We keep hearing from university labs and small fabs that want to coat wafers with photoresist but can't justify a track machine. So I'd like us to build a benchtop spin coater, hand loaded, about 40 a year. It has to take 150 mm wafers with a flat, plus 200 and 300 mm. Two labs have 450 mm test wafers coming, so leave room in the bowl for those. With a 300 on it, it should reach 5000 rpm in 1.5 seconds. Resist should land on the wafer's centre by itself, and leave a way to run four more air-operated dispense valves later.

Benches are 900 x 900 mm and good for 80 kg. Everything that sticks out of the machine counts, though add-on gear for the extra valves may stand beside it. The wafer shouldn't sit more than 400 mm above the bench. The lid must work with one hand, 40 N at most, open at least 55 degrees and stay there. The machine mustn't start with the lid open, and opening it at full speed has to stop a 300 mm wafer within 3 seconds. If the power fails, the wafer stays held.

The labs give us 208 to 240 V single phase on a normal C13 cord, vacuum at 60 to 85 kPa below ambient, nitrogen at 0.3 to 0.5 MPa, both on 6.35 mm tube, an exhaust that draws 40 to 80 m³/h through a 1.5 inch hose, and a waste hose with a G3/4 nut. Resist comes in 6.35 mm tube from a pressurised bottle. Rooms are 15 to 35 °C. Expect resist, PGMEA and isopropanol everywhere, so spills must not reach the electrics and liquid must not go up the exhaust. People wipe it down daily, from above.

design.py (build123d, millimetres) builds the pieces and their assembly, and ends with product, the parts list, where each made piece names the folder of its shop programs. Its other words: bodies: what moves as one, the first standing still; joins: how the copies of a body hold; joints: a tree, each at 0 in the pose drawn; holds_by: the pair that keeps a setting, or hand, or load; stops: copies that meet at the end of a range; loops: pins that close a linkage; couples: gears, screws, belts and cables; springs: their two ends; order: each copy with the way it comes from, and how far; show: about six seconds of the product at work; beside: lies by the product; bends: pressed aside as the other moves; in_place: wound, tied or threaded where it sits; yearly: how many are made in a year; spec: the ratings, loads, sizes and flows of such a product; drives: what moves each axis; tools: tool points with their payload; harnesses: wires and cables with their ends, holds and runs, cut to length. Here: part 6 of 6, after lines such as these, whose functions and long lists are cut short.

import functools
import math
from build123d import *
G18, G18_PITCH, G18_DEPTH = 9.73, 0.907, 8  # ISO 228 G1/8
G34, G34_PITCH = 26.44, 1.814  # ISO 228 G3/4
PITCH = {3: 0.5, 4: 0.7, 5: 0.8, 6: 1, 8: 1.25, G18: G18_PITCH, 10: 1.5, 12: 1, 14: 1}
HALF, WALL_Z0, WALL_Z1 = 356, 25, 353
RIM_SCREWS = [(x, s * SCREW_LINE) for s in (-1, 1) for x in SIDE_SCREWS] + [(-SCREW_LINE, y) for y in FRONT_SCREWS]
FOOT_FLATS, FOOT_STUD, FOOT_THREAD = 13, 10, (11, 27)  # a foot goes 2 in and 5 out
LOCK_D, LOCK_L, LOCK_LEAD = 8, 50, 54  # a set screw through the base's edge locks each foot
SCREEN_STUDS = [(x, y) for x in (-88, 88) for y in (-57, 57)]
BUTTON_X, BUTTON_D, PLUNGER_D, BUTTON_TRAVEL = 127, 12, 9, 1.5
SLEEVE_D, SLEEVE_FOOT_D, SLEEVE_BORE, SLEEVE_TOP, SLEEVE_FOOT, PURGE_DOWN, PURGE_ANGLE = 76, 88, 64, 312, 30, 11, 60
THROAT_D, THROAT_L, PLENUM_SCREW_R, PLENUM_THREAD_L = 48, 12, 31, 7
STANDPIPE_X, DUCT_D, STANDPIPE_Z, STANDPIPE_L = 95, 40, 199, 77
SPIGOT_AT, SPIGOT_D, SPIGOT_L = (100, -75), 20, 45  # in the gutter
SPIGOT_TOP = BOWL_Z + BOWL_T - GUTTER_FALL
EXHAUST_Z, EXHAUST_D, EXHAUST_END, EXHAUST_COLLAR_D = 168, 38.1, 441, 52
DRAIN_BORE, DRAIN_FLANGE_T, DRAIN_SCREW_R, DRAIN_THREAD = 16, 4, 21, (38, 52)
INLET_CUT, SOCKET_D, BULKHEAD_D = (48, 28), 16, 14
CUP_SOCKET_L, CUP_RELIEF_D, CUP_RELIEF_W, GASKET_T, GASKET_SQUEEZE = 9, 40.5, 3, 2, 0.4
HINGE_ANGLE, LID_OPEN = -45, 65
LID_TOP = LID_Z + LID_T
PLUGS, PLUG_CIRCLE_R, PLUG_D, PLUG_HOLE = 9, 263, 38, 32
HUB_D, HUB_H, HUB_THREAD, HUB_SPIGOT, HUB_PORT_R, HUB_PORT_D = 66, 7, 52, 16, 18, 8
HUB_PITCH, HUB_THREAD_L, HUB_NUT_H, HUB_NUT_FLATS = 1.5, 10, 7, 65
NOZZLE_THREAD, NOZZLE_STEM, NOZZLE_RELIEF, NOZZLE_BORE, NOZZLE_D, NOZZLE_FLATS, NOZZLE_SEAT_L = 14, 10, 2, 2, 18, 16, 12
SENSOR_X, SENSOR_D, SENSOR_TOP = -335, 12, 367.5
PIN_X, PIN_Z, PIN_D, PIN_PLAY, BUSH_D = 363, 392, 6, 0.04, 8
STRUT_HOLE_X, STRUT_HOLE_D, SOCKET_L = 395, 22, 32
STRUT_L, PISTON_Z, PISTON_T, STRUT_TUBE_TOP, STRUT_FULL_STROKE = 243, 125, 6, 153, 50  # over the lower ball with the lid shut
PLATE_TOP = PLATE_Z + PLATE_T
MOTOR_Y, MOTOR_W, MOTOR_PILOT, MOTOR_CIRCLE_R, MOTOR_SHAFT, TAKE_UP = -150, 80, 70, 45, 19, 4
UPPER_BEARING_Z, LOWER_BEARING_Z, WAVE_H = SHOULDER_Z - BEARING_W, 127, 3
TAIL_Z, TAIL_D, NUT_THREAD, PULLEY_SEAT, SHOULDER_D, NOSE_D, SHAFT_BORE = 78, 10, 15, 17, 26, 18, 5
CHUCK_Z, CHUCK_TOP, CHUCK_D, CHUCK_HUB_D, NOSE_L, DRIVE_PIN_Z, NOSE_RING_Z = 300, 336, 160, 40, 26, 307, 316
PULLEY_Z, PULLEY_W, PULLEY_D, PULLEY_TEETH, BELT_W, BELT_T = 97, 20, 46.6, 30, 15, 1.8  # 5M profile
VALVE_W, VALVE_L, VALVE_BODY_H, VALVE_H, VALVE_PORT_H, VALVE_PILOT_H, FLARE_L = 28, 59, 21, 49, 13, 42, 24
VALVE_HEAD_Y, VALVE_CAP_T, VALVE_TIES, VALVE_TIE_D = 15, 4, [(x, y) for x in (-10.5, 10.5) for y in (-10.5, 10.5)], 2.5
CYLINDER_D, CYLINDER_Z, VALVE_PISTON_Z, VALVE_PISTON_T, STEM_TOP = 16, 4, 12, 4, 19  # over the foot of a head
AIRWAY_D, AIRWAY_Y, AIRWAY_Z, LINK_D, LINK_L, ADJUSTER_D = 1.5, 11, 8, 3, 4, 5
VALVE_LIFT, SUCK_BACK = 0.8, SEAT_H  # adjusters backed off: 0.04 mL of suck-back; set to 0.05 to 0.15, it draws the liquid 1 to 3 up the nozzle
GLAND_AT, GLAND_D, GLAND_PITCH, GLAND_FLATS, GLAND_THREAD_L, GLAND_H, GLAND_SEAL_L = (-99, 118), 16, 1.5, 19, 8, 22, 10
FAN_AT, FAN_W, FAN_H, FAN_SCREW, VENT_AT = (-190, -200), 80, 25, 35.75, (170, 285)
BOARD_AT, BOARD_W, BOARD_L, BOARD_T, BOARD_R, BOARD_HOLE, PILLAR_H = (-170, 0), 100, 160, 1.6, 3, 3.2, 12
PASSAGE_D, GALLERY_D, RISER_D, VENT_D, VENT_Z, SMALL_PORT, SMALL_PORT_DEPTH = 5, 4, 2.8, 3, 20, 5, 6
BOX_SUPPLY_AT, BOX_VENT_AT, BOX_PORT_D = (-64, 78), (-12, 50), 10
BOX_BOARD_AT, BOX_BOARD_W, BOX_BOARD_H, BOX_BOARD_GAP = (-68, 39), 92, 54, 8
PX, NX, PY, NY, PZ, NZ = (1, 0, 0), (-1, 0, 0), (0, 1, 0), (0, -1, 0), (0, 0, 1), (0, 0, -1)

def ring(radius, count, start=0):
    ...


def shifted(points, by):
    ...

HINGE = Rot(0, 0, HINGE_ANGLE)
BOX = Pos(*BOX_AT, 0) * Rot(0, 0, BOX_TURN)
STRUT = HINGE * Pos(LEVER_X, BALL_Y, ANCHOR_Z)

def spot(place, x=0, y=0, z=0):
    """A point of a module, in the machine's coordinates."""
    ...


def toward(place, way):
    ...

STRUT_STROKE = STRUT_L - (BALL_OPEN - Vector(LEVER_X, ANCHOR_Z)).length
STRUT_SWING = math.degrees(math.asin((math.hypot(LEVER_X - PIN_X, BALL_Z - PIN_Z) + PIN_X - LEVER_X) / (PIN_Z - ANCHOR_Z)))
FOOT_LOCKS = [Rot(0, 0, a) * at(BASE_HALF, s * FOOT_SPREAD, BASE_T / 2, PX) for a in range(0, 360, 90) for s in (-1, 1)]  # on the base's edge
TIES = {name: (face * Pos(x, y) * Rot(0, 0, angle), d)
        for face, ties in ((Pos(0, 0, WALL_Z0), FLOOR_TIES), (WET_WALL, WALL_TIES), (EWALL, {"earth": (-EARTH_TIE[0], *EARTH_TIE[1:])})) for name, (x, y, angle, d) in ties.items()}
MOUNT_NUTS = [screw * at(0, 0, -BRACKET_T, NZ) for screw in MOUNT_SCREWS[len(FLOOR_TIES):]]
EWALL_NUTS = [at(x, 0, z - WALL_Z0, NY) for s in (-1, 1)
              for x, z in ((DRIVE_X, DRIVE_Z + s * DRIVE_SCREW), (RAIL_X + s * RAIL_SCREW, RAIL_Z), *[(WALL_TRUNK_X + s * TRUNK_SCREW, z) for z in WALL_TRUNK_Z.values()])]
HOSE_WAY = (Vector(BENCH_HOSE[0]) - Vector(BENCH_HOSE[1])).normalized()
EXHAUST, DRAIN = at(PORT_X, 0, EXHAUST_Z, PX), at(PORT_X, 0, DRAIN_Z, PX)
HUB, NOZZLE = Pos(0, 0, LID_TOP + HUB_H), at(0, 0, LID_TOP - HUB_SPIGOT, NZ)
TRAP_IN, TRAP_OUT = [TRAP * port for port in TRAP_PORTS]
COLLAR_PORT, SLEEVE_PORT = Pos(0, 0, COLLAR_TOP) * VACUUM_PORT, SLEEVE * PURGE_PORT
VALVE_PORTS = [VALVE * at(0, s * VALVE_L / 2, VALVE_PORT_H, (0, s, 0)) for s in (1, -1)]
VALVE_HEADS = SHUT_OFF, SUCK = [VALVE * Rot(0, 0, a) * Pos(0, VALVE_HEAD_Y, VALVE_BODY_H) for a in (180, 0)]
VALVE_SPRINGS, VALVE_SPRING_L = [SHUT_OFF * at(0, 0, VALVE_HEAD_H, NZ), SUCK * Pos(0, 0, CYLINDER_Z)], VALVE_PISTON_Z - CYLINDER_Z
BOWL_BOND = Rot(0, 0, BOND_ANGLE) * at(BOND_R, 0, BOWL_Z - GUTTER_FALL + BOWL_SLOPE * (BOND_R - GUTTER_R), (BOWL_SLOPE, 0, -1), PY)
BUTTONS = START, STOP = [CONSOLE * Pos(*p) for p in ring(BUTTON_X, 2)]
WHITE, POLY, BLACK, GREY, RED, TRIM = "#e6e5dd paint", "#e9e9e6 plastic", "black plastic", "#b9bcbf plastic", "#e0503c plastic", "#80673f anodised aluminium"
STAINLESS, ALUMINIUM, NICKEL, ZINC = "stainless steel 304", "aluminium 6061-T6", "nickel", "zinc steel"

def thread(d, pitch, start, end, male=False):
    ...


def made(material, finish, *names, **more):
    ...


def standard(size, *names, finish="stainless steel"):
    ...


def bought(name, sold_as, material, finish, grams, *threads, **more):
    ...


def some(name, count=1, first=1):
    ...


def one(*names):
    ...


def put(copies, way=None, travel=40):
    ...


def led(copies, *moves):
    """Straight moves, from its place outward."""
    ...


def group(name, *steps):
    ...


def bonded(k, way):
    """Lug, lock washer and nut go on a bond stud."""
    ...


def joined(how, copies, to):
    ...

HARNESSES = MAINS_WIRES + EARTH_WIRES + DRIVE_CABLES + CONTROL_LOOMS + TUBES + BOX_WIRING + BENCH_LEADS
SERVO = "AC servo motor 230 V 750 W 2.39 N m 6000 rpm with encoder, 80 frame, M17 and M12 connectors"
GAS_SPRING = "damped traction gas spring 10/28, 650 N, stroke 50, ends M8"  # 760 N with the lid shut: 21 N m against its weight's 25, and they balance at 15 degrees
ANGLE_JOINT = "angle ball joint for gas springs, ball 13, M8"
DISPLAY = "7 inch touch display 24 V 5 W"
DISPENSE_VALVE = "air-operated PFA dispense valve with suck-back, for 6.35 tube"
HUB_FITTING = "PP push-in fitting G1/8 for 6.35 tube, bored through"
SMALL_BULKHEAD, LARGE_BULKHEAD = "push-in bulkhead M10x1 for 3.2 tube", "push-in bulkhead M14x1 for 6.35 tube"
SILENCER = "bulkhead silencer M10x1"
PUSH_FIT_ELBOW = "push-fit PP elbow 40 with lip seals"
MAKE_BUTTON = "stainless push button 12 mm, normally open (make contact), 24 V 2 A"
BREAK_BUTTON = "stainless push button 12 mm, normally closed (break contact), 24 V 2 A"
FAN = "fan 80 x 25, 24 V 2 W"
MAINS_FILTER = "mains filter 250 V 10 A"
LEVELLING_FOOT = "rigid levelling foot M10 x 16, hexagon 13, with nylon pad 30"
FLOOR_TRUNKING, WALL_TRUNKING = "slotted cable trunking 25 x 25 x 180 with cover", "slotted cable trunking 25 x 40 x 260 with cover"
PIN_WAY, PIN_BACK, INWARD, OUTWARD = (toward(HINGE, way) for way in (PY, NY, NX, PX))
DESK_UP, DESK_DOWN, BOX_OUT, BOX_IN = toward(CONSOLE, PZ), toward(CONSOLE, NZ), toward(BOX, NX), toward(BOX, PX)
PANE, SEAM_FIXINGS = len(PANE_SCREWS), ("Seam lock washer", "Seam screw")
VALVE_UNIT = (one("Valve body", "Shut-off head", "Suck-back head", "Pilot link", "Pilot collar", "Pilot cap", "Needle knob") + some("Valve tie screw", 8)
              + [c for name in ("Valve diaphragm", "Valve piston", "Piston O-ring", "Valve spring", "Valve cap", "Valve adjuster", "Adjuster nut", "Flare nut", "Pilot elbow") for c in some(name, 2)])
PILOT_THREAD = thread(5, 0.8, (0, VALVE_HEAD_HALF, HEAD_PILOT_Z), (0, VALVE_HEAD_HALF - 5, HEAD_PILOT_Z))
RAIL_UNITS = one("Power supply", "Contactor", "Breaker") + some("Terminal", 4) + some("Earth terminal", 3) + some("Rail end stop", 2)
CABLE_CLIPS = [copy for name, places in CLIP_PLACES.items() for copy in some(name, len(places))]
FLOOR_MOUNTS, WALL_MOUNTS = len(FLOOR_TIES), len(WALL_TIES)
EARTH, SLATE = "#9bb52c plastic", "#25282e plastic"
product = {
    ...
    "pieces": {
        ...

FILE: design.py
        **made("aluminium 5052-H32", "aluminium", "Belt guard", "Electrics wall"),
        **made(ALUMINIUM, "#3c3c3e anodised aluminium", "Chuck"),
        **made(STAINLESS, "stainless steel", "Utility panel", "Bowl", "Bowl sleeve", "Standpipe", "Drain spigot", "Bearing spacer", "Lid ring", "Handle post", "Sensor flag",
               "Hinge leaf", "Hinge block", "Hinge sleeve", "Strut lever", "Box cover", "Box floor"),
        **made("stainless steel 420", "stainless steel", "Spindle"),
        **made("stainless steel 17-4PH", "stainless steel", "Hinge pin"),
        **made("stainless steel 316", "stainless steel", "Drain port", threads=[thread(G34, G34_PITCH, *DRAIN_THREAD, True)]),
        **made("HDPE", POLY, "Deck", threads=[thread(SENSOR_D, 1, spot(HINGE, SENSOR_X), spot(HINGE, SENSOR_X, 0, SENSOR_TOP - WALL_Z1))]),
        **made("HDPE", POLY, "Valve plate"),
        **made("HDPE", POLY, "Plenum ring"),
        **made("HDPE", "#a9a9a4 plastic", "Splash ring"),
        **made("PTFE", POLY, "Dispense hub", threads=[thread(HUB_THREAD, HUB_PITCH, HUB_THREAD_L - HUB_SPIGOT, -HUB_SPIGOT, True), thread(G18, G18_PITCH, HUB_H, HUB_H - G18_DEPTH),
                                                      thread(NOZZLE_THREAD, PITCH[NOZZLE_THREAD], -HUB_SPIGOT, NOZZLE_SEAT_L - HUB_SPIGOT)]),
        **made("PP", POLY, "Hub nut", threads=[thread(HUB_THREAD, HUB_PITCH, 0, HUB_NUT_H)]),
        **made("PEEK", "#b9a98c plastic", "Nozzle", threads=[thread(NOZZLE_THREAD, PITCH[NOZZLE_THREAD], -NOZZLE_RELIEF, -NOZZLE_STEM, True)]),
        **made("PP", BLACK, "Exhaust stub", "Exhaust duct"),
        **made("PP", POLY, "Drip tray", "Exhaust baffle"),
        **made("PET", "clear", "Window"),
        **made("acetal (POM)", BLACK, "Grip"),
        **made("acetal (POM)", POLY, "Plate spacer"),
        **made("FR4", "#1d6b3a plastic", "Controller board", "Box board"),
        # the screws of spindle, drive and hinge, the set screws, the lock nut and the ball joints go in with medium thread locker
        **standard("ISO7380 M3x6", "Box board screw", "Box screw"),
        **standard("ISO7380 M3x8", "Window screw", "Board screw", "Bank screw"),
        **standard("ISO7380 M4x8", "Seam screw", "Deck screw", "Bowl screw", "Cover screw", "Rail screw", "Trunking screw"),
        **standard("ISO7380 M4x10", "Panel screw", "Utility screw", "Drain screw", "Wall screw", "Trap screw", "Case screw", "Tie mount screw"),
        **standard("ISO7380 M4x16", "Stub screw"),
        **standard("ISO7380 M5x8", "Rear screw"),
        **standard("ISO7380 M5x25", "Plate screw"),
        **standard("ISO4762 M3x6", "Flag screw"),
        **standard("ISO4762 M3x12", "Valve screw", finish="blackened steel"),
        **standard("ISO4762 M3x16", "Cap screw"),
        **standard("ISO4762 M3x20", "Solenoid screw", "Lever screw"),
        **standard("ISO4762 M4x10", "Clip screw"),
        **standard("ISO4762 M4x20", "Guard screw"),
        **standard("ISO4762 M4x25", "Tray screw"),
        **standard("ISO4762 M4x35", "Manifold screw", "Fan screw"),
        **standard("ISO4762 M5x12", "Bracket screw", "Earth screw"),
        **standard("ISO4762 M5x25", "Jack block screw"),
        **standard("ISO4762 M5x30", "Motor screw"),
        **standard("ISO4762 M5x65", "Collar screw"),
        **standard("ISO4762 M6x16", "Anchor screw"),
        **standard("ISO4762 M6x20", "Housing screw"),
        **standard("ISO4762 M6x25", "Hinge screw"),
        **standard("ISO4762 M8x25", "Post screw"),
        **standard("ISO4017 M5x35", "Jack screw"),
        **standard("ISO10642 M4x12", "Lid screw"),
        **standard("ISO10642 M4x16", "Plenum screw"),
        **standard("ISO4026 M4x8", "Pulley set screw", "Levelling screw"),
        **standard("ISO4026 M4x10", "Pin set screw"),
        **standard("ROD M8x30", "Grip stud"),
        **standard("ISO4032 M3", "Screen nut"),
        **standard("ISO4032 M5", "Jack nut", "Bond nut"),
        **standard("ISO7040 M5", "Motor nut"),
        **standard("ISO4035 M12x1", "Button nut", "Sensor nut"),
        **standard("ISO7089 M5", "Motor washer"),
        **standard("CLINCH M3", "Box nut"),
        **standard("CLINCH M4", "Seam nut", "Bracket nut", "Wall nut", "Cover nut", "Guard nut"),
        **standard("CLINCH M5", "Rear nut", "Plate nut"),
        **standard("INSERT M4x6", "Deck insert", "Bowl insert", finish="brass"),
        **standard("ISO2338 4x10", "Drive pin"),
        **standard("BEARING 6004", "Bearing outer ring", "Bearing inner ring"),
        **bought("Window washer", "nylon washer 3.2 x 7 x 1", "PA6", POLY, 0.04),
        **bought("Seam lock washer", "serrated lock washer DIN 6798 A 4.3", "stainless spring steel 301", "stainless steel", 0.15),  # bites through the paint, and earths the corner panel
        **bought("Cover lock washer", "serrated lock washer DIN 6798 A 4.3", "stainless spring steel 301", "stainless steel", 0.15),  # earths the service cover likewise
        **bought("Lid pad", "push-in bumper 10 x 1.5, barbed stem for hole 5", "rubber EPDM", "black rubber", 0.3),
        **standard("FOOT 16x8", "Box foot", finish="black rubber"),
        **bought("Chuck O-ring", "ORING 14x2", "rubber EPDM", "black rubber", 0.3),
        **bought("Nozzle O-ring", "ORING 6x1.5", "rubber FFKM", "black rubber", 0.1),  # lies in the resist's path
        **bought("Trap gasket", "flat gasket 32 x 40 x 2, 50 Shore A", "rubber EPDM", "black rubber", 1),
        **bought("Sleeve V-ring", "V-ring VA-60", "rubber EPDM", "black rubber", 5),
        **bought("Bowl seal", "closed-cell EPDM sponge cord ring 583 x 3", "foam", "black rubber", 7),
        **bought("Lip seal", "dry-running PTFE rotary lip seal in a stainless case, 10 x 22 x 7, vacuum to 10 bar, 20 m/s", "PTFE", "#3a3a3c plastic", 6),
        **bought("Foot", LEVELLING_FOOT, STAINLESS, "stainless steel", 31, thread(FOOT_STUD, PITCH[FOOT_STUD], *FOOT_THREAD, True)),
        **bought("Foot pad", LEVELLING_FOOT, "PA6", BLACK, 0.8),
        **bought("Foot set screw", "brass-tipped set screw M8x50", STAINLESS, "stainless steel", 15, thread(LOCK_D, PITCH[LOCK_D], 0, -LOCK_L, True)),
        **bought("Motor case", SERVO, ALUMINIUM, "black paint", 2400),
        **bought("Motor shaft", SERVO, "steel C45", "steel", 250),
        **bought("Motor key", "parallel key DIN 6885 A 6x6x18", "steel C45", "steel", 5),
        **bought("Spindle key", "parallel key DIN 6885 A 5x5x18", "steel C45", "steel", 3),
        **bought("Motor pulley", "timing pulley 30-5M-15, bore 19 keyed", ALUMINIUM, "aluminium", 90, thread(4, 0.7, (0, 17.5, PULLEY_W + 5), (0, MOTOR_SHAFT / 2, PULLEY_W + 5))),
        **bought("Spindle pulley", "flanged timing pulley 30-5M-15, bore 17 keyed", ALUMINIUM, "aluminium", 80),
        **bought("Belt", "timing belt 450-5M-15", "rubber CR", "black rubber", 25),
        **bought("Lock nut", "bearing lock nut KM2 M15x1", "steel C45", "steel", 10, thread(NUT_THREAD, 1, 0, 5)),
        **bought("Wave spring", "bearing preload wave spring for bore 42, 110 N at 3, free height 5", "stainless spring steel 301", "stainless steel", 2),
        **bought("Circlip", "circlip DIN 472 42 x 1.75", "spring steel", "blackened steel", 6, flexible=True),
        **bought("Vented screw", "vented countersunk socket screw M6x20", "stainless steel 316", "stainless steel", 4.5, thread(6, 1, -3.72, -20, True)),
        **bought("Wafer", "silicon wafer 150 x 0.675", "glass", "#55525a paint", 28, prop=True),
        **bought("Hinge bush", "flanged polymer plain bearing 6 x 8 x 10", "acetal (POM)", GREY, 0.4),
        **bought("Strut tube", GAS_SPRING, "steel C45", "black paint", 260, thread(8, 1.25, SOCKET_L, SOCKET_L - 10, True)),
        **bought("Strut rod", GAS_SPRING, "steel C45", "blackened steel", 70, thread(8, 1.25, -SOCKET_L, 10 - SOCKET_L, True)),
        **bought("Ball socket", ANGLE_JOINT, "steel C45", "chrome", 32, thread(8, 1.25, SOCKET_L, SOCKET_L - 14)),
        **bought("Ball stud", ANGLE_JOINT, "steel C45", "chrome", 20, thread(8, 1.25, 0, -10, True)),
        **bought("Vent plug", "snap-in hole plug 32", "HDPE", BLACK, 3),
        **bought("Port plug", "push-in plug 8", "LDPE", "#c0143c plastic", 0.3),
        **bought("Hub fitting", HUB_FITTING, "PP", POLY, 2, thread(G18, G18_PITCH, 0, -6, True)),
        **bought("Hub fitting collar", HUB_FITTING, "PP", BLACK, 1),
        **bought("Exhaust elbow", PUSH_FIT_ELBOW, "PP", BLACK, 40),
        **bought("Elbow seal", PUSH_FIT_ELBOW, "rubber EPDM", "black rubber", 2.5),
        **bought("Drain hose", "solvent hose 19 x 25", "rubber EPDM", "#303030 plastic", 80),  # bears PGMEA, in which FKM swells
        **bought("Waste hose", "braided clear polyolefin solvent hose 19 x 25", "TPE", "#d9d6cf plastic", 250),
        **bought("Hose coupling", "hose tail 20 with G3/4 swivel nut", "stainless steel 316", "chrome", 60),
        **bought("Hose clamp", "worm-drive hose clip 20-32", STAINLESS, "stainless steel", 18),
        **bought("Screen frame", DISPLAY, "ABS", BLACK, 280, *[thread(3, 0.5, (x, y, 0), (x, y, -7), True) for x, y in SCREEN_STUDS]),
        **bought("Screen glass", DISPLAY, "glass", "#474b4d plastic", 40),
        **bought("Start button", MAKE_BUTTON, STAINLESS, "stainless steel", 8, thread(BUTTON_D, 1, 0, -14, True)),
        **bought("Start plunger", MAKE_BUTTON, STAINLESS, "stainless steel", 2),
        **bought("Stop button", BREAK_BUTTON, STAINLESS, "stainless steel", 8, thread(BUTTON_D, 1, 0, -14, True)),
        **bought("Stop plunger", BREAK_BUTTON, STAINLESS, "stainless steel", 2),
        **bought("Lid sensor", "fail-safe inductive proximity sensor M12x1, 24 V, two monitored outputs, range 6, M12 connector", "brass C360", NICKEL, 25, thread(SENSOR_D, 1, 0, -40, True)),
        **bought("Valve body", DISPENSE_VALVE, "PFA", "#3d4550 plastic", 80, *[thread(12, 1, (0, s * (VALVE_L / 2 + 2), VALVE_PORT_H), (0, s * (VALVE_L / 2 + 12), VALVE_PORT_H), True) for s in (-1, 1)],
                 *[thread(VALVE_TIE_D, 0.45, (*p, VALVE_BODY_H), (*p, VALVE_BODY_H - 7)) for head in ring(VALVE_HEAD_Y, 2, 90) for p in shifted(VALVE_TIES, head)]),
        **bought("Shut-off head", DISPENSE_VALVE, "PPS-GF40", SLATE, 23, PILOT_THREAD),
        **bought("Suck-back head", DISPENSE_VALVE, "PPS-GF40", SLATE, 23, PILOT_THREAD),
        **bought("Pilot link", DISPENSE_VALVE, "rubber FKM", "black rubber", 0.05),
        **bought("Valve diaphragm", DISPENSE_VALVE, "PTFE", POLY, 0.15, flexible=True),
        **bought("Valve piston", DISPENSE_VALVE, "PTFE", POLY, 2.6),
        **bought("Piston O-ring", DISPENSE_VALVE, "rubber FKM", "black rubber", 0.15),
        **bought("Valve spring", DISPENSE_VALVE, "stainless spring steel 301", "stainless steel", 1),  # wire 1, 2.5 working coils, 14 free: 16 N as fitted
        **bought("Valve cap", DISPENSE_VALVE, "PPS-GF40", SLATE, 6, thread(ADJUSTER_D, 0.5, 0, VALVE_CAP_T + 3)),
        **bought("Valve tie screw", DISPENSE_VALVE, STAINLESS, "blackened steel", 1.3, thread(VALVE_TIE_D, 0.45, -13, -30, True)),
        **bought("Valve adjuster", DISPENSE_VALVE, STAINLESS, "blackened steel", 5, thread(ADJUSTER_D, 0.5, 0, 17, True)),
        **bought("Adjuster nut", DISPENSE_VALVE, STAINLESS, "blackened steel", 2, thread(ADJUSTER_D, 0.5, 0, 3)),
        **bought("Flare nut", DISPENSE_VALVE, "PFA", POLY, 5, thread(12, 1, 4, 12)),
        **bought("Pilot elbow", DISPENSE_VALVE, "PBT-GF30", "#d8d4cc plastic", 2, thread(5, 0.8, 0, -3, True)),
        **bought("Pilot collar", DISPENSE_VALVE, "acetal (POM)", RED, 0.2),
        **bought("Pilot cap", DISPENSE_VALVE, "acetal (POM)", "#a8262c plastic", 0.3),
        **bought("Pilot grommet", "cable grommet 3 x 6 for sheet of 1.5", "silicone", POLY, 0.1),
        **bought("Needle knob", DISPENSE_VALVE, "brass C360", "blackened steel", 3),
        **bought("Bulkhead", "push-in bulkhead union M14x1, 6.35 tube", "brass C360", NICKEL, 28, thread(BULKHEAD_D, 1, 0, -16, True)),
        **bought("Bulkhead nut", "panel nut M14x1", "brass C360", NICKEL, 3, thread(BULKHEAD_D, 1, 0, 4)),
        **bought("Tube fitting", "push-in fitting G1/8 for 6.35 tube", "brass C360", NICKEL, 10, thread(G18, G18_PITCH, 0, -6, True)),
        **bought("Large tube fitting", "push-in fitting G1/8 for 8 tube, bore 6, EPDM seals", "brass C360", NICKEL, 11, thread(G18, G18_PITCH, 0, -6, True)),
        **bought("Purge restrictor", "push-in fitting G1/8 for 6.35 tube, orifice 0.5", "brass C360", NICKEL, 11, thread(G18, G18_PITCH, 0, -6, True)),  # 10 L/min from 0.4 MPa
        **bought("Pilot fitting", "push-in fitting G1/8 for 3.2 tube", "brass C360", NICKEL, 9, thread(G18, G18_PITCH, 0, -6, True)),
        **bought("Solenoid valve", "3/2 manifold solenoid valve 15 mm, normally closed, 24 V 2.5 W, JST PA header", "PBT-GF30", BLACK, 40),
        **bought("Vacuum solenoid valve", "3/2 manifold solenoid valve 15 mm for vacuum, normally open, 24 V 2.5 W, JST PA header", "PBT-GF30", BLACK, 40),  # holds the wafer when it is dead, and is energised to let go
        **bought("Check valve", "push-in vacuum check valve G1/8 for 6.35 tube", "brass C360", NICKEL, 12, thread(G18, G18_PITCH, 0, -6, True)),  # keeps the grip if the pump stops; its poppet is left out
        **bought("Manifold silencer", "sintered silencer M5", "brass C360", "brass", 2, thread(SMALL_PORT, PITCH[SMALL_PORT], 0, -4, True)),
        **bought("Gallery plug", "blanking plug M5 with sealing ring", "brass C360", NICKEL, 2, thread(SMALL_PORT, PITCH[SMALL_PORT], 0, -4, True)),
        **bought("Leak sensor", "optical leak sensor for solvents, 24 V", "PFA", POLY, 12),
        **bought("Vacuum sensor", "vacuum sensor G1/8, 0 to -100 kPa, 24 V, M8 connector", STAINLESS, "stainless steel", 35, thread(G18, G18_PITCH, 0, -6, True)),
        **bought("Purge switch", "pressure switch G1/8, 0.2 MPa, 24 V, M8 connector", STAINLESS, "stainless steel", 35, thread(G18, G18_PITCH, 0, -6, True)),
        **bought("Level sensor", "capacitive level sensor M12x1, 24 V, flush, range adjustable to 6, through a plastic wall", "brass C360", NICKEL, 25, thread(SENSOR_D, 1, 0, -40, True)),
        **bought("Mains inlet", "snap-in mains inlet IEC 60320 C14 with fuse and two-pole switch, 250 V 10 A", "PA6 V0", BLACK, 45),
        **bought("Signal socket", "round panel socket M16, 8 poles, 24 V", "brass C360", NICKEL, 18, thread(SOCKET_D, 1, 0, -12, True)),
        **bought("Socket nut", "panel nut M16x1", "brass C360", NICKEL, 3, thread(SOCKET_D, 1, 0, 3)),
        **bought("Grommet", "cable grommet 25 for sheet of 3", "rubber EPDM", "black rubber", 3),
        **bought("Cable gland", "EMC cable gland M16x1.5, for cable of 5 to 9", "brass C360", NICKEL, 25, thread(GLAND_D, GLAND_PITCH, 0, -GLAND_THREAD_L, True)),
        **bought("Gland nut", "toothed EMC lock nut M16x1.5", "brass C360", NICKEL, 3, thread(GLAND_D, GLAND_PITCH, 0, 3)),
        **bought("Servo drive", "servo drive 230 V 750 W with two-channel timed safe stop (SS1) and safe torque off, and dynamic brake", "PC-ABS V0", "#30343a plastic", 1100),
        **bought("Control plug", "hooded I/O plug with side entry, 26 poles, coded, 24 V", "PBT-GF30 V0", BLACK, 20),  # the drive's control port is isolated from the mains
        **bought("Power plug", "plug-in screw terminal block, 3 poles, 400 V 16 A", "PA6 V0", "#4f9a5a plastic", 15),
        **bought("Motor plug", "plug-in screw terminal block, 4 poles, 400 V 16 A", "PA6 V0", "#4f9a5a plastic", 17),
        **bought("Rail", "DIN rail 35 x 7.5 x 280", "galvanised steel DX51D", ZINC, 95),
        **bought("Power supply", "DIN rail power supply 230 V to 24 V 60 W", "PC V0", "#3b5f8a plastic", 330),
        **bought("Contactor", "contactor 230 V 9 A, coil 24 V 2.4 W", "PA6 V0", GREY, 320),
        **bought("Breaker", "two-pole circuit breaker 230 V 10 A", "PA6 V0", POLY, 220),
        **bought("Terminal", "DIN rail terminal block 4 mm2", "PA6 V0", GREY, 10),
        **bought("Terminal bridge", "insulated plug-in bridge for terminal blocks, 2 poles, 32 A", "PA6 V0", RED, 2),  # copper pins in a PA6 back
        **bought("Earth terminal", "DIN rail earth terminal block 4 mm2", "PA6 V0", EARTH, 18),
        **bought("Rail end stop", "DIN rail end stop, 8 wide", "PA6 V0", "#55585c plastic", 7),
        **bought("Mains filter", MAINS_FILTER, "steel DC01", NICKEL, 178),
        **bought("Filter terminal", MAINS_FILTER, "PA6 V0", BLACK, 3),
        **bought("Brake resistor", "aluminium-cased braking resistor 50 ohm 80 W with thermal cut-out", ALUMINIUM, "aluminium", 170),
        **bought("Trunking", FLOOR_TRUNKING, "PVC", GREY, 25),
        **bought("Trunking cover", FLOOR_TRUNKING, "PVC", GREY, 11),
        **bought("Wall trunking", WALL_TRUNKING, "PVC", GREY, 45),
        **bought("Wall trunking cover", WALL_TRUNKING, "PVC", GREY, 16),
        **bought("Motor cable clip", "P-clip 7, for M4", "PA6", POLY, 0.6),
        **bought("Signal cable clip", "P-clip 5.4, for M4", "PA6", POLY, 0.5),
        **bought("Sensor cable clip", "P-clip 4.8, for M4", "PA6", POLY, 0.5),
        **bought("Tube clip", "P-clip 6.35, for M4", "PA6", POLY, 0.6),
        **bought("Tie mount", "cable tie mount 22 x 10, for M4 and ties to 3.6", "PA6", POLY, 0.7),
        **bought("Tie base", "cable tie base 19 x 19 with acrylic adhesive, for ties to 3.6", "PA6", POLY, 1),
        **bought("Small cable clip", "P-clip 3.2, for M4", "PA6", POLY, 0.4),
        **bought("Bond stud", "large-flange weld stud M5x10, flange 9", STAINLESS, "stainless steel", 1.8, thread(5, 0.8, 1, 10, True)),
        **bought("Earth lug", "crimp ring terminal M5", "copper", NICKEL, 2),
        **bought("Earth lock washer", "serrated lock washer DIN 6798 A 5.3", "stainless spring steel 301", "stainless steel", 0.25),
        **bought("Fan", FAN, "PBT-GF30 V0", BLACK, 55),
        **bought("Fan rotor", FAN, "PBT-GF30 V0", BLACK, 25),
        **bought("Finger guard", "finger guard 80 x 80", "steel DC01", NICKEL, 15),
        **bought("Pillar", "hexagon spacer M3 x 12, male-female", "brass C360", NICKEL, 2, thread(3, 0.5, 0, -6, True), thread(3, 0.5, PILLAR_H, PILLAR_H - 8)),
        **bought("Pilot port", SMALL_BULKHEAD, "brass C360", NICKEL, 14, thread(BOX_PORT_D, 1, 0, -16, True)),
        **bought("Pilot port collar", SMALL_BULKHEAD, "acetal (POM)", RED, 0.2),
        **bought("Supply port", LARGE_BULKHEAD, "brass C360", NICKEL, 28, thread(BULKHEAD_D, 1, 0, -16, True)),
        **bought("Supply port collar", LARGE_BULKHEAD, "acetal (POM)", RED, 0.4),
        **bought("Vent port", SILENCER, "brass C360", NICKEL, 14, thread(BOX_PORT_D, 1, 0, -16, True)),
        **bought("Vent port silencer", SILENCER, "HDPE", BLACK, 1),
        **bought("Port nut", "panel nut M10x1", "brass C360", NICKEL, 2, thread(BOX_PORT_D, 1, 0, 3)),
        **bought("Board stud", "tapped weld stud ISO 13918 IT 5 x 8, M3", STAINLESS, "stainless steel", 1, thread(3, 0.5, BOX_BOARD_GAP, 2)),

        **bought("Light pipe", "press-in light pipe 3 x 8", "PC", "#4a2a22 plastic", 0.1),
        **bought("Valve bank", "bank of four 5/2 pilot solenoid valves, 24 V 1 W each, JST PA headers", ALUMINIUM, GREY, 260),
        **bought("Junction block", "three-way sensor junction box, 24 V", "ABS", "#2b2b2d plastic", 90),
        **bought("Signal plug", "cable plug, 3 poles, 24 V", "PA6", BLACK, 6),
        **bought("Wall plug", "moulded mains plug NEMA 6-15P, 250 V 15 A", "PVC", BLACK, 45),
        **bought("Cord socket", "moulded cord socket IEC 60320 C13, 250 V 10 A", "PVC", BLACK, 30),
        **bought("Branch fitting", "PP union tee for 6.35 tube", "PP", POLY, 14),
    },
    "bodies": {
        "frame": ["Base plate-1"],
        "spindle": one("Spindle", "Bearing spacer", "Spindle key", "Spindle pulley", "Lock nut", "Chuck O-ring", "Chuck", "Vented screw", "Wafer") + some("Drive pin", 2) + some("Bearing inner ring", 2),
        "rotor": one("Motor shaft", "Motor key", "Motor pulley", "Pulley set screw"),
        "lid": one("Lid ring", "Window", "Dispense hub", "Hub nut", "Nozzle", "Nozzle O-ring", "Hub fitting", "Hub fitting collar", "Handle post", "Grip", "Grip stud", "Sensor flag", "Hinge leaf", "Strut lever")
        + some("Window washer", PANE) + some("Window screw", PANE) + some("Vent plug", PLUGS) + some("Port plug", 4) + some("Lid screw", 8) + some("Flag screw", 2)
        + some("Hinge bush", 2) + some("Levelling screw", 2) + some("Lever screw", 4) + ["Ball stud-2"],
        "strut tube": ["Strut tube-1", "Ball socket-1"],
        "strut rod": ["Strut rod-1", "Ball socket-2"],
        "shut-off piston": ["Valve piston-1", "Piston O-ring-1"],
        "suck-back piston": ["Valve piston-2", "Piston O-ring-2"],
        "fan rotor": ["Fan rotor-1"],
        "stop button": ["Stop plunger-1"],
        "start button": ["Start plunger-1"],
    },
    "joins": [
        *joined("weld", some("Console cheek", 2), "Console-1"), *joined("weld", one("Console") + some("Console cheek", 2), "Front panel-1"),  # TIG, from behind
        *joined("weld", one("Bowl sleeve", "Standpipe", "Drain spigot"), "Bowl-1"),  # TIG, all round
        *[[stud, sheet, "weld"] for stud, sheet in zip(some("Bond stud", 5), one("Bowl", "Left panel", "Rear panel", "Right panel", "Front panel"))],  # capacitor discharge
        *joined("weld", some("Column gusset", 2), "Hinge column-1"),  # MAG, before plating
        *joined("weld", some("Board stud", 6), "Box cover-1"),  # capacitor discharge
        ["Side trim-1", "Right panel-1", "glue"], ["Side trim-2", "Left panel-1", "glue"], ["Front trim-1", "Front panel-1", "glue"],  # transfer tape
        ["Corner trim-1", "Corner panel-1", "glue"], ["Corner trim-2", "Corner panel-2", "glue"], ["Rating plate-1", "Rear panel-1", "glue"],
        *joined("glue", some("Tie base", 2), "Screen frame-1"), *joined("glue", some("Tie base", 3, 3), "Servo drive-1"),  # acrylic adhesive, as bought units are not drilled
        *joined("press", some("Seam nut", 6), "Corner panel-1"), *joined("press", some("Seam nut", 6, 7), "Corner panel-2"),
        *joined("press", some("Rear nut", 3) + some("Plate nut", 2), "Right panel-1"), *joined("press", some("Rear nut", 3, 4) + some("Cover nut", 6), "Left panel-1"),
        *joined("press", some("Bracket nut", 8), "Port bracket-1"), *joined("press", some("Wall nut", len(EWALL_NUTS + MOUNT_NUTS)), "Electrics wall-1"), *joined("press", some("Guard nut", 4), "Belt guard-1"),
        *joined("press", some("Lid pad", 4) + some("Deck insert", 9) + some("Bowl insert", 6), "Deck-1"),  # the knurled inserts are melted in
        ["Splash ring-1", "Bowl-1", "rests"], ["Exhaust baffle-1", "Standpipe-1", "rests"], ["Wafer-1", "Chuck-1", "rests"],  # vacuum holds the wafer
        ["Lip seal-1", "Vacuum collar-1", "press"], ["Sleeve V-ring-1", "Spindle housing-1", "press"], *joined("press", some("Drive pin", 2), "Spindle-1"),
        ["Elbow seal-1", "Standpipe-1", "press"], ["Elbow seal-2", "Exhaust duct-1", "press"],  # their lips slide on and off
        ["Exhaust duct-1", "Exhaust stub-1", "weld"],  # a hot-gas fillet round the outside of the pipe, where the stub meets its shoulder: it holds, and seals nothing
        ["Drain hose-1", "Drain spigot-1", "press"], ["Drain hose-1", "Drain port-1", "press"], *joined("clamp", some("Hose clamp", 2), "Drain hose-1"),
        ["Hose coupling-1", "Waste hose-1", "press"], ["Hose clamp-3", "Waste hose-1", "clamp"],
        *joined("snap", some("Vent plug", PLUGS), "Lid ring-1"), *joined("press", some("Port plug", 4), "Dispense hub-1"), *joined("press", some("Hinge bush", 2), "Hinge leaf-1"),
        ["Screen glass-1", "Screen frame-1", "glue"], ["Needle knob-1", "Pilot elbow-1", "press"],  # the needle turns in a fine thread
        # the release collars are captive, and slide to free their tubes
        ["Pilot collar-1", "Pilot elbow-1", "press"], ["Pilot cap-1", "Pilot elbow-2", "press"], *[[f"Pilot port collar-{k}", f"Pilot port-{k}", "press"] for k in range(1, 9)],
        ["Hub fitting collar-1", "Hub fitting-1", "press"], ["Supply port collar-1", "Supply port-1", "press"], ["Vent port silencer-1", "Vent port-1", "press"],
        *joined("press", some("Control plug", 2) + some("Power plug", 2) + one("Motor plug"), "Servo drive-1"),  # plugged in by hand
        ["Mains inlet-1", "Utility panel-1", "snap"], *joined("snap", RAIL_UNITS, "Rail-1"),
        *joined("press", some("Terminal", 2), "Terminal bridge-1"), *joined("press", some("Terminal", 2, 3), "Terminal bridge-2"),  # spring contacts
        ["Trunking cover-1", "Trunking-1", "snap"], *[[f"Wall trunking cover-{k}", f"Wall trunking-{k}", "snap"] for k in (1, 2)],
        *joined("press", some("Box nut", 4), "Box floor-1"), *joined("glue", some("Box foot", 4), "Box floor-1"),
        *joined("press", some("Light pipe", 4), "Box cover-1"), ["Junction block-1", "Box cover-1", "rests"],
    ],
    "joints": [
        {"name": "spin", "type": "hinge", "on": "frame", "moves": "spindle", "at": [0, 0, UPPER_BEARING_Z], "axis": PZ},
        {"name": "motor", "type": "hinge", "on": "frame", "moves": "rotor", "at": [0, MOTOR_Y, PLATE_TOP], "axis": PZ},
        # gas pressure, not friction, holds the lid open, and its own weight holds it shut
        {"name": "lid", "type": "hinge", "on": "frame", "moves": "lid", "at": spot(HINGE, PIN_X, 0, PIN_Z), "axis": PIN_WAY, "range": [0, LID_OPEN], "holds_by": ["Strut rod-1", "Strut tube-1"]},
        {"name": "strut swing", "type": "hinge", "on": "frame", "moves": "strut tube", "at": spot(STRUT), "axis": PIN_WAY, "range": [0, STRUT_SWING]},
        {"name": "strut", "type": "slide", "on": "strut tube", "moves": "strut rod", "at": spot(STRUT, z=PISTON_Z), "axis": NZ, "range": [0, STRUT_STROKE]},
        {"name": "dispense", "type": "slide", "on": "frame", "moves": "shut-off piston", "at": spot(SHUT_OFF, z=CYLINDER_Z), "axis": NY, "range": [0, VALVE_LIFT]},
        {"name": "suck-back", "type": "slide", "on": "frame", "moves": "suck-back piston", "at": spot(SUCK, z=CYLINDER_Z), "axis": PY, "range": [0, SUCK_BACK]},
        {"name": "fan", "type": "hinge", "on": "frame", "moves": "fan rotor", "at": [*FAN_AT, WALL_Z0 + FAN_H / 2], "axis": PZ},
        # a spring inside each button returns it
        *[{"name": name, "type": "slide", "on": "frame", "moves": f"{name} button", "at": spot(place), "axis": DESK_DOWN, "range": [0, BUTTON_TRAVEL], "holds_by": "hand"} for name, place in zip(("start", "stop"), BUTTONS)],
    ],
    "loops": [{"between": ["strut rod", "lid"], "type": "ball", "at": spot(STRUT, z=STRUT_L), "axis": PIN_WAY}],
    "stops": [
        {"joint": "lid", "at": 0, "between": ["Lid ring-1", "Lid pad-2"]}, {"joint": "lid", "at": LID_OPEN, "between": ["Strut rod-1", "Strut tube-1"]},
        {"joint": "dispense", "at": 0, "between": ["Valve piston-1", "Valve body-1"]}, {"joint": "dispense", "at": VALVE_LIFT, "between": ["Valve piston-1", "Valve adjuster-1"]},
        {"joint": "suck-back", "at": 0, "between": ["Valve piston-2", "Valve adjuster-2"]}, {"joint": "suck-back", "at": SUCK_BACK, "between": ["Valve piston-2", "Valve body-1"]},
    ],
    "springs": [{"copy": copy, "from": ["frame", spot(place)], "to": [body, spot(place, z=VALVE_SPRING_L)]} for copy, place, body in zip(some("Valve spring", 2), VALVE_SPRINGS, ("shut-off piston", "suck-back piston"))],
    "bends": [[f"Valve diaphragm-{k}", f"Valve piston-{k}"] for k in (1, 2)],
    "couples": [{"follows": "motor", "drive": "spin", "between": ["Motor pulley-1", "Spindle pulley-1"], "belt": "Belt-1"}],
    "drives": [
        {"joint": "spin", "by": ["Motor case-1", "Motor shaft-1"], "rated": 2.39, "peak": 7.1, "speed": 36000, "brake": False},  # rated to 3000 rpm, and half of it at 6000
        {"joint": "dispense", "by": ["Shut-off head-1", "Valve piston-1"], "rated": 50, "peak": 85, "speed": 10, "brake": False},  # pilot gas of 0.3 to 0.5 MPa
        {"joint": "suck-back", "by": ["Suck-back head-1", "Valve piston-2"], "rated": 60, "peak": 100, "speed": 2, "brake": False},
        {"joint": "fan", "by": ["Fan-1", "Fan rotor-1"], "rated": 0.003, "peak": 0.006, "speed": 18000, "brake": False},
    ],
    "tools": [{"on": "Chuck-1", "at": [0, 0, CHUCK_TOP], "payload_kg": 0.35}],  # a wafer of 450, the largest that the bowl takes
    # Mains, 230 V 5 A, both lines: inlet with fuse and switch, filter, breaker, terminals; from these the 24 V supply, and through the contactor the servo drive.
    # Earth: inlet to its own lug on the base; a second lug to the earth terminals, and from these to supply, servo drive, bowl, left panel and rear panel; straps from the base to right and front panel.
    # Servo drive: motor cable of four cores (U, V, W and earth), encoder cable and braking resistor. The motor cable passes the wall in an EMC gland and keeps to the drive plate;
    # encoder and control cable go round the wall's front end, and their screens end in the hoods of their plugs.
    # 24 V 2.5 A: supply to the controller board, which feeds screen, fan, contactor coil, three solenoids and the rear sockets (dispense box, host),
    # commands the servo drive, and reads both buttons, lid sensor, vacuum sensor, purge switch, the trap's level sensor and the leak sensor. Any of the last five stops the drive.
    # Stop button and lid do so by wire: they drop two self-holding relays, which open both safe-stop inputs of the drive and cut all dispense pilots until Start is pressed.
    # The drive keeps its mains: it brakes from 6000 rpm in 1 s with a 300 wafer and 3.4 s with a 450, and its own safe timer takes the torque off after 4 s.
    # The contactor closes once, at switching on, and opens only on a fault of drive or relays, or on a leak.
    "harnesses": HARNESSES,
    "order": [
        put("Base plate-1"), *[step for k, lock in enumerate(FOOT_LOCKS, 1) for step in (put([f"Foot-{k}", f"Foot pad-{k}"], NZ), put(f"Foot set screw-{k}", toward(lock, PZ)))],
        put(some("Drive post", 4), PZ), put(some("Post screw", 4), NZ),
        put(some("Tie mount", FLOOR_MOUNTS) + one("Drip tray"), PZ), put("Leak sensor-1", PZ), put(some("Tie mount screw", FLOOR_MOUNTS) + some("Tray screw", 2), PZ),
        group("shaft", put("Spindle-1"), put("Drive pin-1", PX), put("Drive pin-2", NX), put(one("Bearing inner ring", "Bearing outer ring"), NZ, 240), put("Bearing spacer-1", NZ, 230)),
        group("motor", put(one("Motor case", "Motor shaft")), put("Motor key-1", PX), put("Motor pulley-1", NZ), put("Pulley set screw-1", PY)),
        group("collar", put("Vacuum collar-1"), put("Lip seal-1", PZ), put("Large tube fitting-1", toward(COLLAR_PORT, PZ))),
        group("guard", put("Belt guard-1"), put(some("Guard nut", 4), NZ)),
        group("jack", put("Jack block-1"), put("Jack nut-1", PY), put("Jack screw-1", PY)),
        group("drive", put("Spindle housing-1"), put("@shaft", PZ, 240), put("Bearing cap-1", PZ, 50), put(some("Cap screw", 4), PZ),
              put(["Bearing inner ring-2", "Bearing outer ring-2"], NZ, 80), put("Wave spring-1", NZ, 80), put("Circlip-1", NZ, 80), put("Drive plate-1", NZ, 80), put(some("Housing screw", 4), PZ),
              {"put": ["Spindle key-1"], "path": [[6, 0, 0], [0, 0, -60]]}, put("Spindle pulley-1", NZ, 70), put("Lock nut-1", NZ),
              put("@motor", PZ, 50), put(some("Motor screw", 4), PZ, 120), put(some("Motor washer", 4), NZ), put(some("Motor nut", 4), NZ),
              {"put": ["Belt-1"], "in_place": "wound"},  # endless: laid round the spindle pulley, and slid on the other with the motor slack
              put("@jack", PZ, 180), put(some("Jack block screw", 2), PZ, 180), put("Pulley case-1", NZ, 70), put("@collar", NZ, 70), put(some("Collar screw", 3), PZ, 80),
              put("@guard", NZ, 70), put(some("Guard screw", 4), PZ)),
        put("@drive", PZ, 100), put(some("Post screw", 4, 5), PZ), put("Sleeve V-ring-1", PZ, 120),
        group("electrics", put("Electrics wall-1"), put(some("Wall nut", 8) + some("Wall nut", 1, 9 + WALL_MOUNTS), NY), put(some("Wall nut", WALL_MOUNTS, 9) + one("Grommet"), PY),
              put("Cable gland-1", NY), put("Gland nut-1", PY),
              *[step for name in ("Tie mount", "Tie mount screw") for step in (put(some(name, WALL_MOUNTS, FLOOR_MOUNTS + 1), NY), put(f"{name}-{len(TIES)}", PY))],
              put(one("Servo drive", "Rail"), PY), put(some("Wall screw", 2) + some("Rail screw", 2), PY), put(some("Tie base", 3, 3), PX, 30),
              put(some("Control plug", 2) + some("Power plug", 2) + one("Motor plug"), PY), *[put(c, PY) for c in RAIL_UNITS], put(some("Terminal bridge", 2), PY)),
        put("@electrics", PZ), put(some("Bracket screw", 3, 3), PZ, 15), put(some("Wall trunking", 2), PY, 110), put(some("Trunking screw", 4), PY, 110),
        put(one("Mains filter") + some("Filter terminal", 4), PZ), put(one("Fan", "Fan rotor"), PZ), put("Finger guard-1", PZ),
        put(one("Brake resistor", "Trunking") + some("Earth lug", 2) + some("Pillar", 8), PZ), put(some("Earth lock washer", 2), PZ),
        put(some("Case screw", 6) + some("Fan screw", 4) + some("Earth screw", 2), PZ),
        put("Controller board-1", PZ), put(some("Board screw", 8), PZ),
        group("manifold", put("Manifold-1"), put(some("Solenoid valve", 2) + one("Vacuum solenoid valve", "Vacuum sensor"), PZ), put(some("Solenoid screw", 6), PZ),
              put("Manifold silencer-1", PY), put("Gallery plug-1", NY), put("Manifold silencer-2", NY),
              put(one("Check valve", "Tube fitting", "Purge switch"), PX), put(["Tube fitting-2"] + one("Purge restrictor", "Pilot fitting"), NX)),
        put("@manifold", PZ), put(some("Manifold screw", 2), PZ),
        group("utilities", put("Utility panel-1"), put(some("Bulkhead", 2) + some("Signal socket", 2) + one("Mains inlet"), PX), put(some("Bulkhead nut", 2) + some("Socket nut", 2), NX)),
        put("@utilities", PZ), put(some("Utility screw", 3), PZ, 15),
        group("trap", put("Trap head-1"), put("Trap gasket-1", NZ), put(["Large tube fitting-2", "Tube fitting-3"], NX)),
        group("ports", put("Port bracket-1"), put(some("Bracket nut", 8) + one("Level sensor"), NX), put("Sensor nut-2", NX), put("@trap", PX, 80), put(some("Trap screw", 2), NX)),
        put("@ports", PZ), put(some("Bracket screw", 2), PZ, 15),
        group("column", put("Hinge column-1"), put(some("Column gusset", 2), OUTWARD, 50)), put("@column", PZ), put(some("Bracket screw", 2, 6), PZ),
        # the open chassis is wired and piped: each clip goes round its cable and is screwed down, and the trunking is closed
        *[put(copy, PZ) for k, clip in enumerate(CABLE_CLIPS, 1) for copy in (clip, f"Clip screw-{k}")], put("Trunking cover-1", PZ), put(some("Wall trunking cover", 2), PY, 70),
        group("console", put("Console-1"), put("Console cheek-1", NY), put("Console cheek-2", PY)),
        group("left corner", put("Corner panel-1"), put(some("Seam nut", 3), NX, 5), put(some("Seam nut", 3, 4), PY, 5)),
        group("right corner", put("Corner panel-2"), put(some("Seam nut", 3, 7), NY, 5), put(some("Seam nut", 3, 10), NX, 5)),
        group("right side", put("Right panel-1"), put("Bond stud-4", PY), put(some("Rear nut", 3), NX), put(some("Plate nut", 2), PY)),
        group("left side", put("Left panel-1"), put("Bond stud-2", NY), put(some("Rear nut", 3, 4), NX), put(some("Cover nut", 6), NY)),
        group("shell", put("Front panel-1"), put("Bond stud-5", PX), put("@console", PX), put(one("Screen frame", "Screen glass"), DESK_UP, 20),
              *[put(one(f"{name} button", f"{name} plunger"), DESK_UP) for name in ("Start", "Stop")], put(some("Screen nut", 4) + some("Button nut", 2) + some("Tie base", 2), DESK_DOWN, 20),
              put("@left corner", PY), *[put(some(name, 3, 4), NY) for name in SEAM_FIXINGS], put("@right corner", NY), *[put(some(name, 3, 7), PY) for name in SEAM_FIXINGS],
              put("@left side", PX), *[led(some(name, 3), (20, 0, 0), (0, -60, 0), (0, 0, 300)) for name in SEAM_FIXINGS],
              put("@right side", PX), *[led(some(name, 3, 10), (20, 0, 0), (0, 60, 0), (0, 0, 300)) for name in SEAM_FIXINGS]),
        put("@shell", PZ, 340), *[led(c, (0, 0, 25 if y == 0 else 250), (-x / 3, -y / 12, 0), (0, 0, 340)) for c, (x, y) in zip(some("Panel screw", 9), RIM_SCREWS)],
        *bonded(2, NY), *bonded(4, PY), *bonded(5, PX), *[put(some(name, 2, 3), PZ) for name in ("Earth lug", "Earth lock washer", "Earth screw")],
        group("deck", put("Deck-1"), put(some("Deck insert", 9), NZ), put(some("Bowl insert", 6) + some("Lid pad", 4), PZ), put("Lid sensor-1", NZ), put("Sensor nut-1", NZ)),
        put("@deck", PZ), *[led(c, (0, 0, -15 if y == 0 else -70), (-x / 2, 0, 0), (0, -y / 2, 0), (0, 0, 120)) for c, (x, y) in zip(some("Deck screw", 9), RIM_SCREWS)],
        put(some("Hinge sleeve", 2), PZ), put("Hinge block-1", PZ), led(some("Hinge screw", 2), (0, 0, -100), (150, 0, 0)),
        group("strut", put(one("Strut tube", "Strut rod")), put(one("Ball socket", "Ball stud"), NZ), put("Strut anchor-1", PIN_WAY)),
        led("@strut", (0, 0, -60), (150, 0, 0)), led(some("Anchor screw", 2), Vector(INWARD) * 120, (0, 0, 250)),
        group("drain", put("Drain hose-1"), put("Hose clamp-1", PZ), put("Hose clamp-2", PX)),
        group("bowl", put("Bowl-1"), put("Bowl sleeve-1", NZ, 60), put(one("Standpipe", "Drain spigot", "Bond stud"), NZ), put("Tube fitting-4", toward(SLEEVE_PORT, PZ)), put("@drain", NZ)),
        put("Bowl seal-1", PZ), put("@bowl", PZ, 330), put(some("Bowl screw", 6), PZ), *bonded(1, toward(BOWL_BOND, PZ)),
        # the bowl goes in with its hose on; drain and exhaust are then joined one by one, in sight through the rear opening
        put("Drain port-1", PX, 120), put(some("Drain screw", 4), PX), led(one("Exhaust elbow") + some("Elbow seal", 2), (0, 0, -22), (0, 85, 0), (300, 0, 0)),
        group("duct", put("Exhaust stub-1"), put("Exhaust duct-1", NX)), put("@duct", PX, 240), put(some("Stub screw", 4), PX),
        put("Exhaust baffle-1", PZ, 120), put("Plenum ring-1", PZ, 120), put(some("Plenum screw", 3), PZ), put("Splash ring-1", PZ, 80),
        put("Chuck O-ring-1", PZ), put("Chuck-1", PZ, 80), put("Vented screw-1", PZ, 60), put("Wafer-1", PZ),
        group("nozzle", put("Nozzle-1"), put("Nozzle O-ring-1", PZ)),
        group("lid", put("Lid ring-1"), put("Window-1", NZ), put(some("Window washer", PANE), NZ), put(some("Window screw", PANE), NZ), put(some("Vent plug", PLUGS), PZ),
              put("Dispense hub-1", PZ), put("Hub nut-1", NZ), put("@nozzle", NZ), put(some("Port plug", 4), PZ), put(one("Hub fitting", "Hub fitting collar"), PZ),
              put(one("Hinge leaf", "Handle post", "Sensor flag"), PZ), put(some("Lid screw", 8), NZ), put(some("Flag screw", 2), PZ), put("Grip stud-1", PIN_BACK), put("Grip-1", PIN_BACK),
              put("Hinge bush-1", PIN_WAY, 12), put("Hinge bush-2", PIN_BACK, 12)),
        put("@lid", PZ, 60), put("Hinge pin-1", PIN_BACK, 130), led("Pin set screw-1", (0, 0, -45), (150, 0, 0)), put(some("Levelling screw", 2), PZ),
        group("lever", put("Strut lever-1"), put(["Ball socket-2", "Ball stud-2"], PIN_BACK)), put("@lever", PZ), put(some("Lever screw", 4), PZ),  # the rod is turned into its socket
        put(some("Plate spacer", 2), NY), put("Valve plate-1", NY), put(some("Plate screw", 2), NY), put(VALVE_UNIT, NY), put(some("Valve screw", 4) + one("Pilot grommet"), NY),
        group("rear", put("Rear panel-1"), put("Bond stud-3", NX), *bonded(3, NX)), put("@rear", PX, 110), put(some("Rear screw", 6) + one("Rating plate"), PX),
        led("Trap cup-1", (0, 0, -CUP_SOCKET_L), (80, 0, 0)),  # from outside, as when it is emptied
        put("Service cover-1", PY), put(some("Cover lock washer", 6), PY), put(some("Cover screw", 6), PY),
        put("Side trim-1", NY), put("Side trim-2", PY), put("Front trim-1", NX), put("Corner trim-1", (-1, 1, 0)), put("Corner trim-2", (-1, -1, 0)),
        group("box floor", put("Box floor-1"), put(some("Box nut", 2), toward(BOX, PY)), put(some("Box nut", 2, 3), toward(BOX, NY)), put(some("Box foot", 4), NZ)),
        group("box", put("Box cover-1"), put(some("Board stud", 4), BOX_IN), put(some("Board stud", 2, 5), NZ, 90), *[put([f"Pilot port-{k}", f"Pilot port collar-{k}"], BOX_OUT) for k in range(1, 9)], put(one("Vent port", "Vent port silencer"), BOX_OUT),
              put(one("Supply port", "Supply port collar"), BOX_OUT), put(some("Port nut", 9) + some("Light pipe", 4) + ["Bulkhead nut-3"], BOX_IN), put("Box board-1", BOX_IN), put(some("Box board screw", 4), BOX_IN),
              put("Valve bank-1", NZ, 90), put(some("Bank screw", 2), NZ, 90), put("@box floor", NZ, 90), put(some("Box screw", 2), toward(BOX, NY)), put(some("Box screw", 2, 3), toward(BOX, PY)), put("Junction block-1", PZ)),
        put("@box", PZ),
        group("waste hose", put("Waste hose-1"), put("Hose clamp-3", HOSE_WAY), put("Hose coupling-1", HOSE_WAY)), put("@waste hose", PZ),
        put(one("Signal plug", "Wall plug", "Cord socket", "Branch fitting"), PZ, 10),
    ],
    "beside": one("Box floor", "Waste hose", "Wall plug", "Cord socket"),
    "show": [
        {"move": {"lid": LID_OPEN}, "seconds": 1.4}, {"move": {"lid": 0}, "seconds": 1.2}, {"move": {"spin": 180, "fan": 720}, "seconds": 0.6},
        {"move": {"start": BUTTON_TRAVEL}, "seconds": 0.2}, {"move": {"start": 0, "dispense": VALVE_LIFT, "suck-back": SUCK_BACK, "spin": 360}, "seconds": 0.6},
        {"move": {"dispense": 0, "spin": 450}, "seconds": 0.3}, {"move": {"suck-back": 0, "spin": 540}, "seconds": 0.3}, {"move": {"spin": 2880, "fan": 2880}, "seconds": 2, "steady": True},
    ],
    "spec": {
        "grams": 62000,
        "volts": 230, "watts": 1000, "rpm": 6000, "wafer": 300,
        "mates": [["Chuck-1", "wafer chuck 150", [0, 0, CHUCK_TOP], PZ], ["Drain port-1", "G3/4"]],
        "loads": [{"joint": "spin", "newton_metres": 7.1}, {"in": "Manifold-1", "bar": 5}],
        "wetted": some("Valve piston", 2) + some("Valve diaphragm", 2) + one("Valve body", "Dispense hub", "Nozzle", "Nozzle O-ring", "Chuck", "Vented screw", "Chuck O-ring", "Spindle", "Lip seal", "Vacuum collar", "Trap head", "Trap gasket", "Trap cup")
        + one("Bowl", "Bowl sleeve", "Plenum ring", "Splash ring", "Standpipe", "Exhaust baffle", "Drain spigot", "Drain hose", "Drain port", "Hose coupling", "Waste hose") + some("Plenum screw", 3),
        "meets": ["photoresist", "PGMEA", "isopropanol"], "range_c": [15, 35],
        "flows": [
            {"of": "vacuum", "bar": -0.8, "in": spot(COLLAR_PORT, z=8), "out": [0, 0, CHUCK_TOP - 2], "bore": 1.5},
            {"of": "vacuum", "bar": -0.8, "in": spot(TRAP_OUT, z=8), "out": spot(TRAP_IN, z=8), "bore": 4},
            {"of": "nitrogen", "bar": 0.1, "in": spot(SLEEVE_PORT, z=8), "out": [0, (THROAT_D + CHUCK_HUB_D) / 4, SLEEVE_TOP - 4], "bore": 2},
            {"of": "air", "bar": 0, "in": [STANDPIPE_X, 0, STANDPIPE_Z + STANDPIPE_L - 5], "out": [EXHAUST_END - 5, 0, EXHAUST_Z], "bore": 30},
            {"of": "solvent", "bar": 0, "in": [*SPIGOT_AT, SPIGOT_TOP - 5], "out": spot(DRAIN, z=DRAIN_THREAD[1] - 4), "bore": 15},
            {"of": "photoresist", "bar": 0.34, "in": spot(VALVE_PORTS[1], z=8), "out": spot(VALVE_PORTS[0], z=8), "open": {"dispense": VALVE_LIFT}, "shut": {"dispense": 0}, "bore": 1.5},
            {"of": "photoresist", "bar": 0.34, "in": spot(HUB), "out": [0, 0, LID_TOP - HUB_SPIGOT - 6], "bore": 1.5},
        ],
    },
}
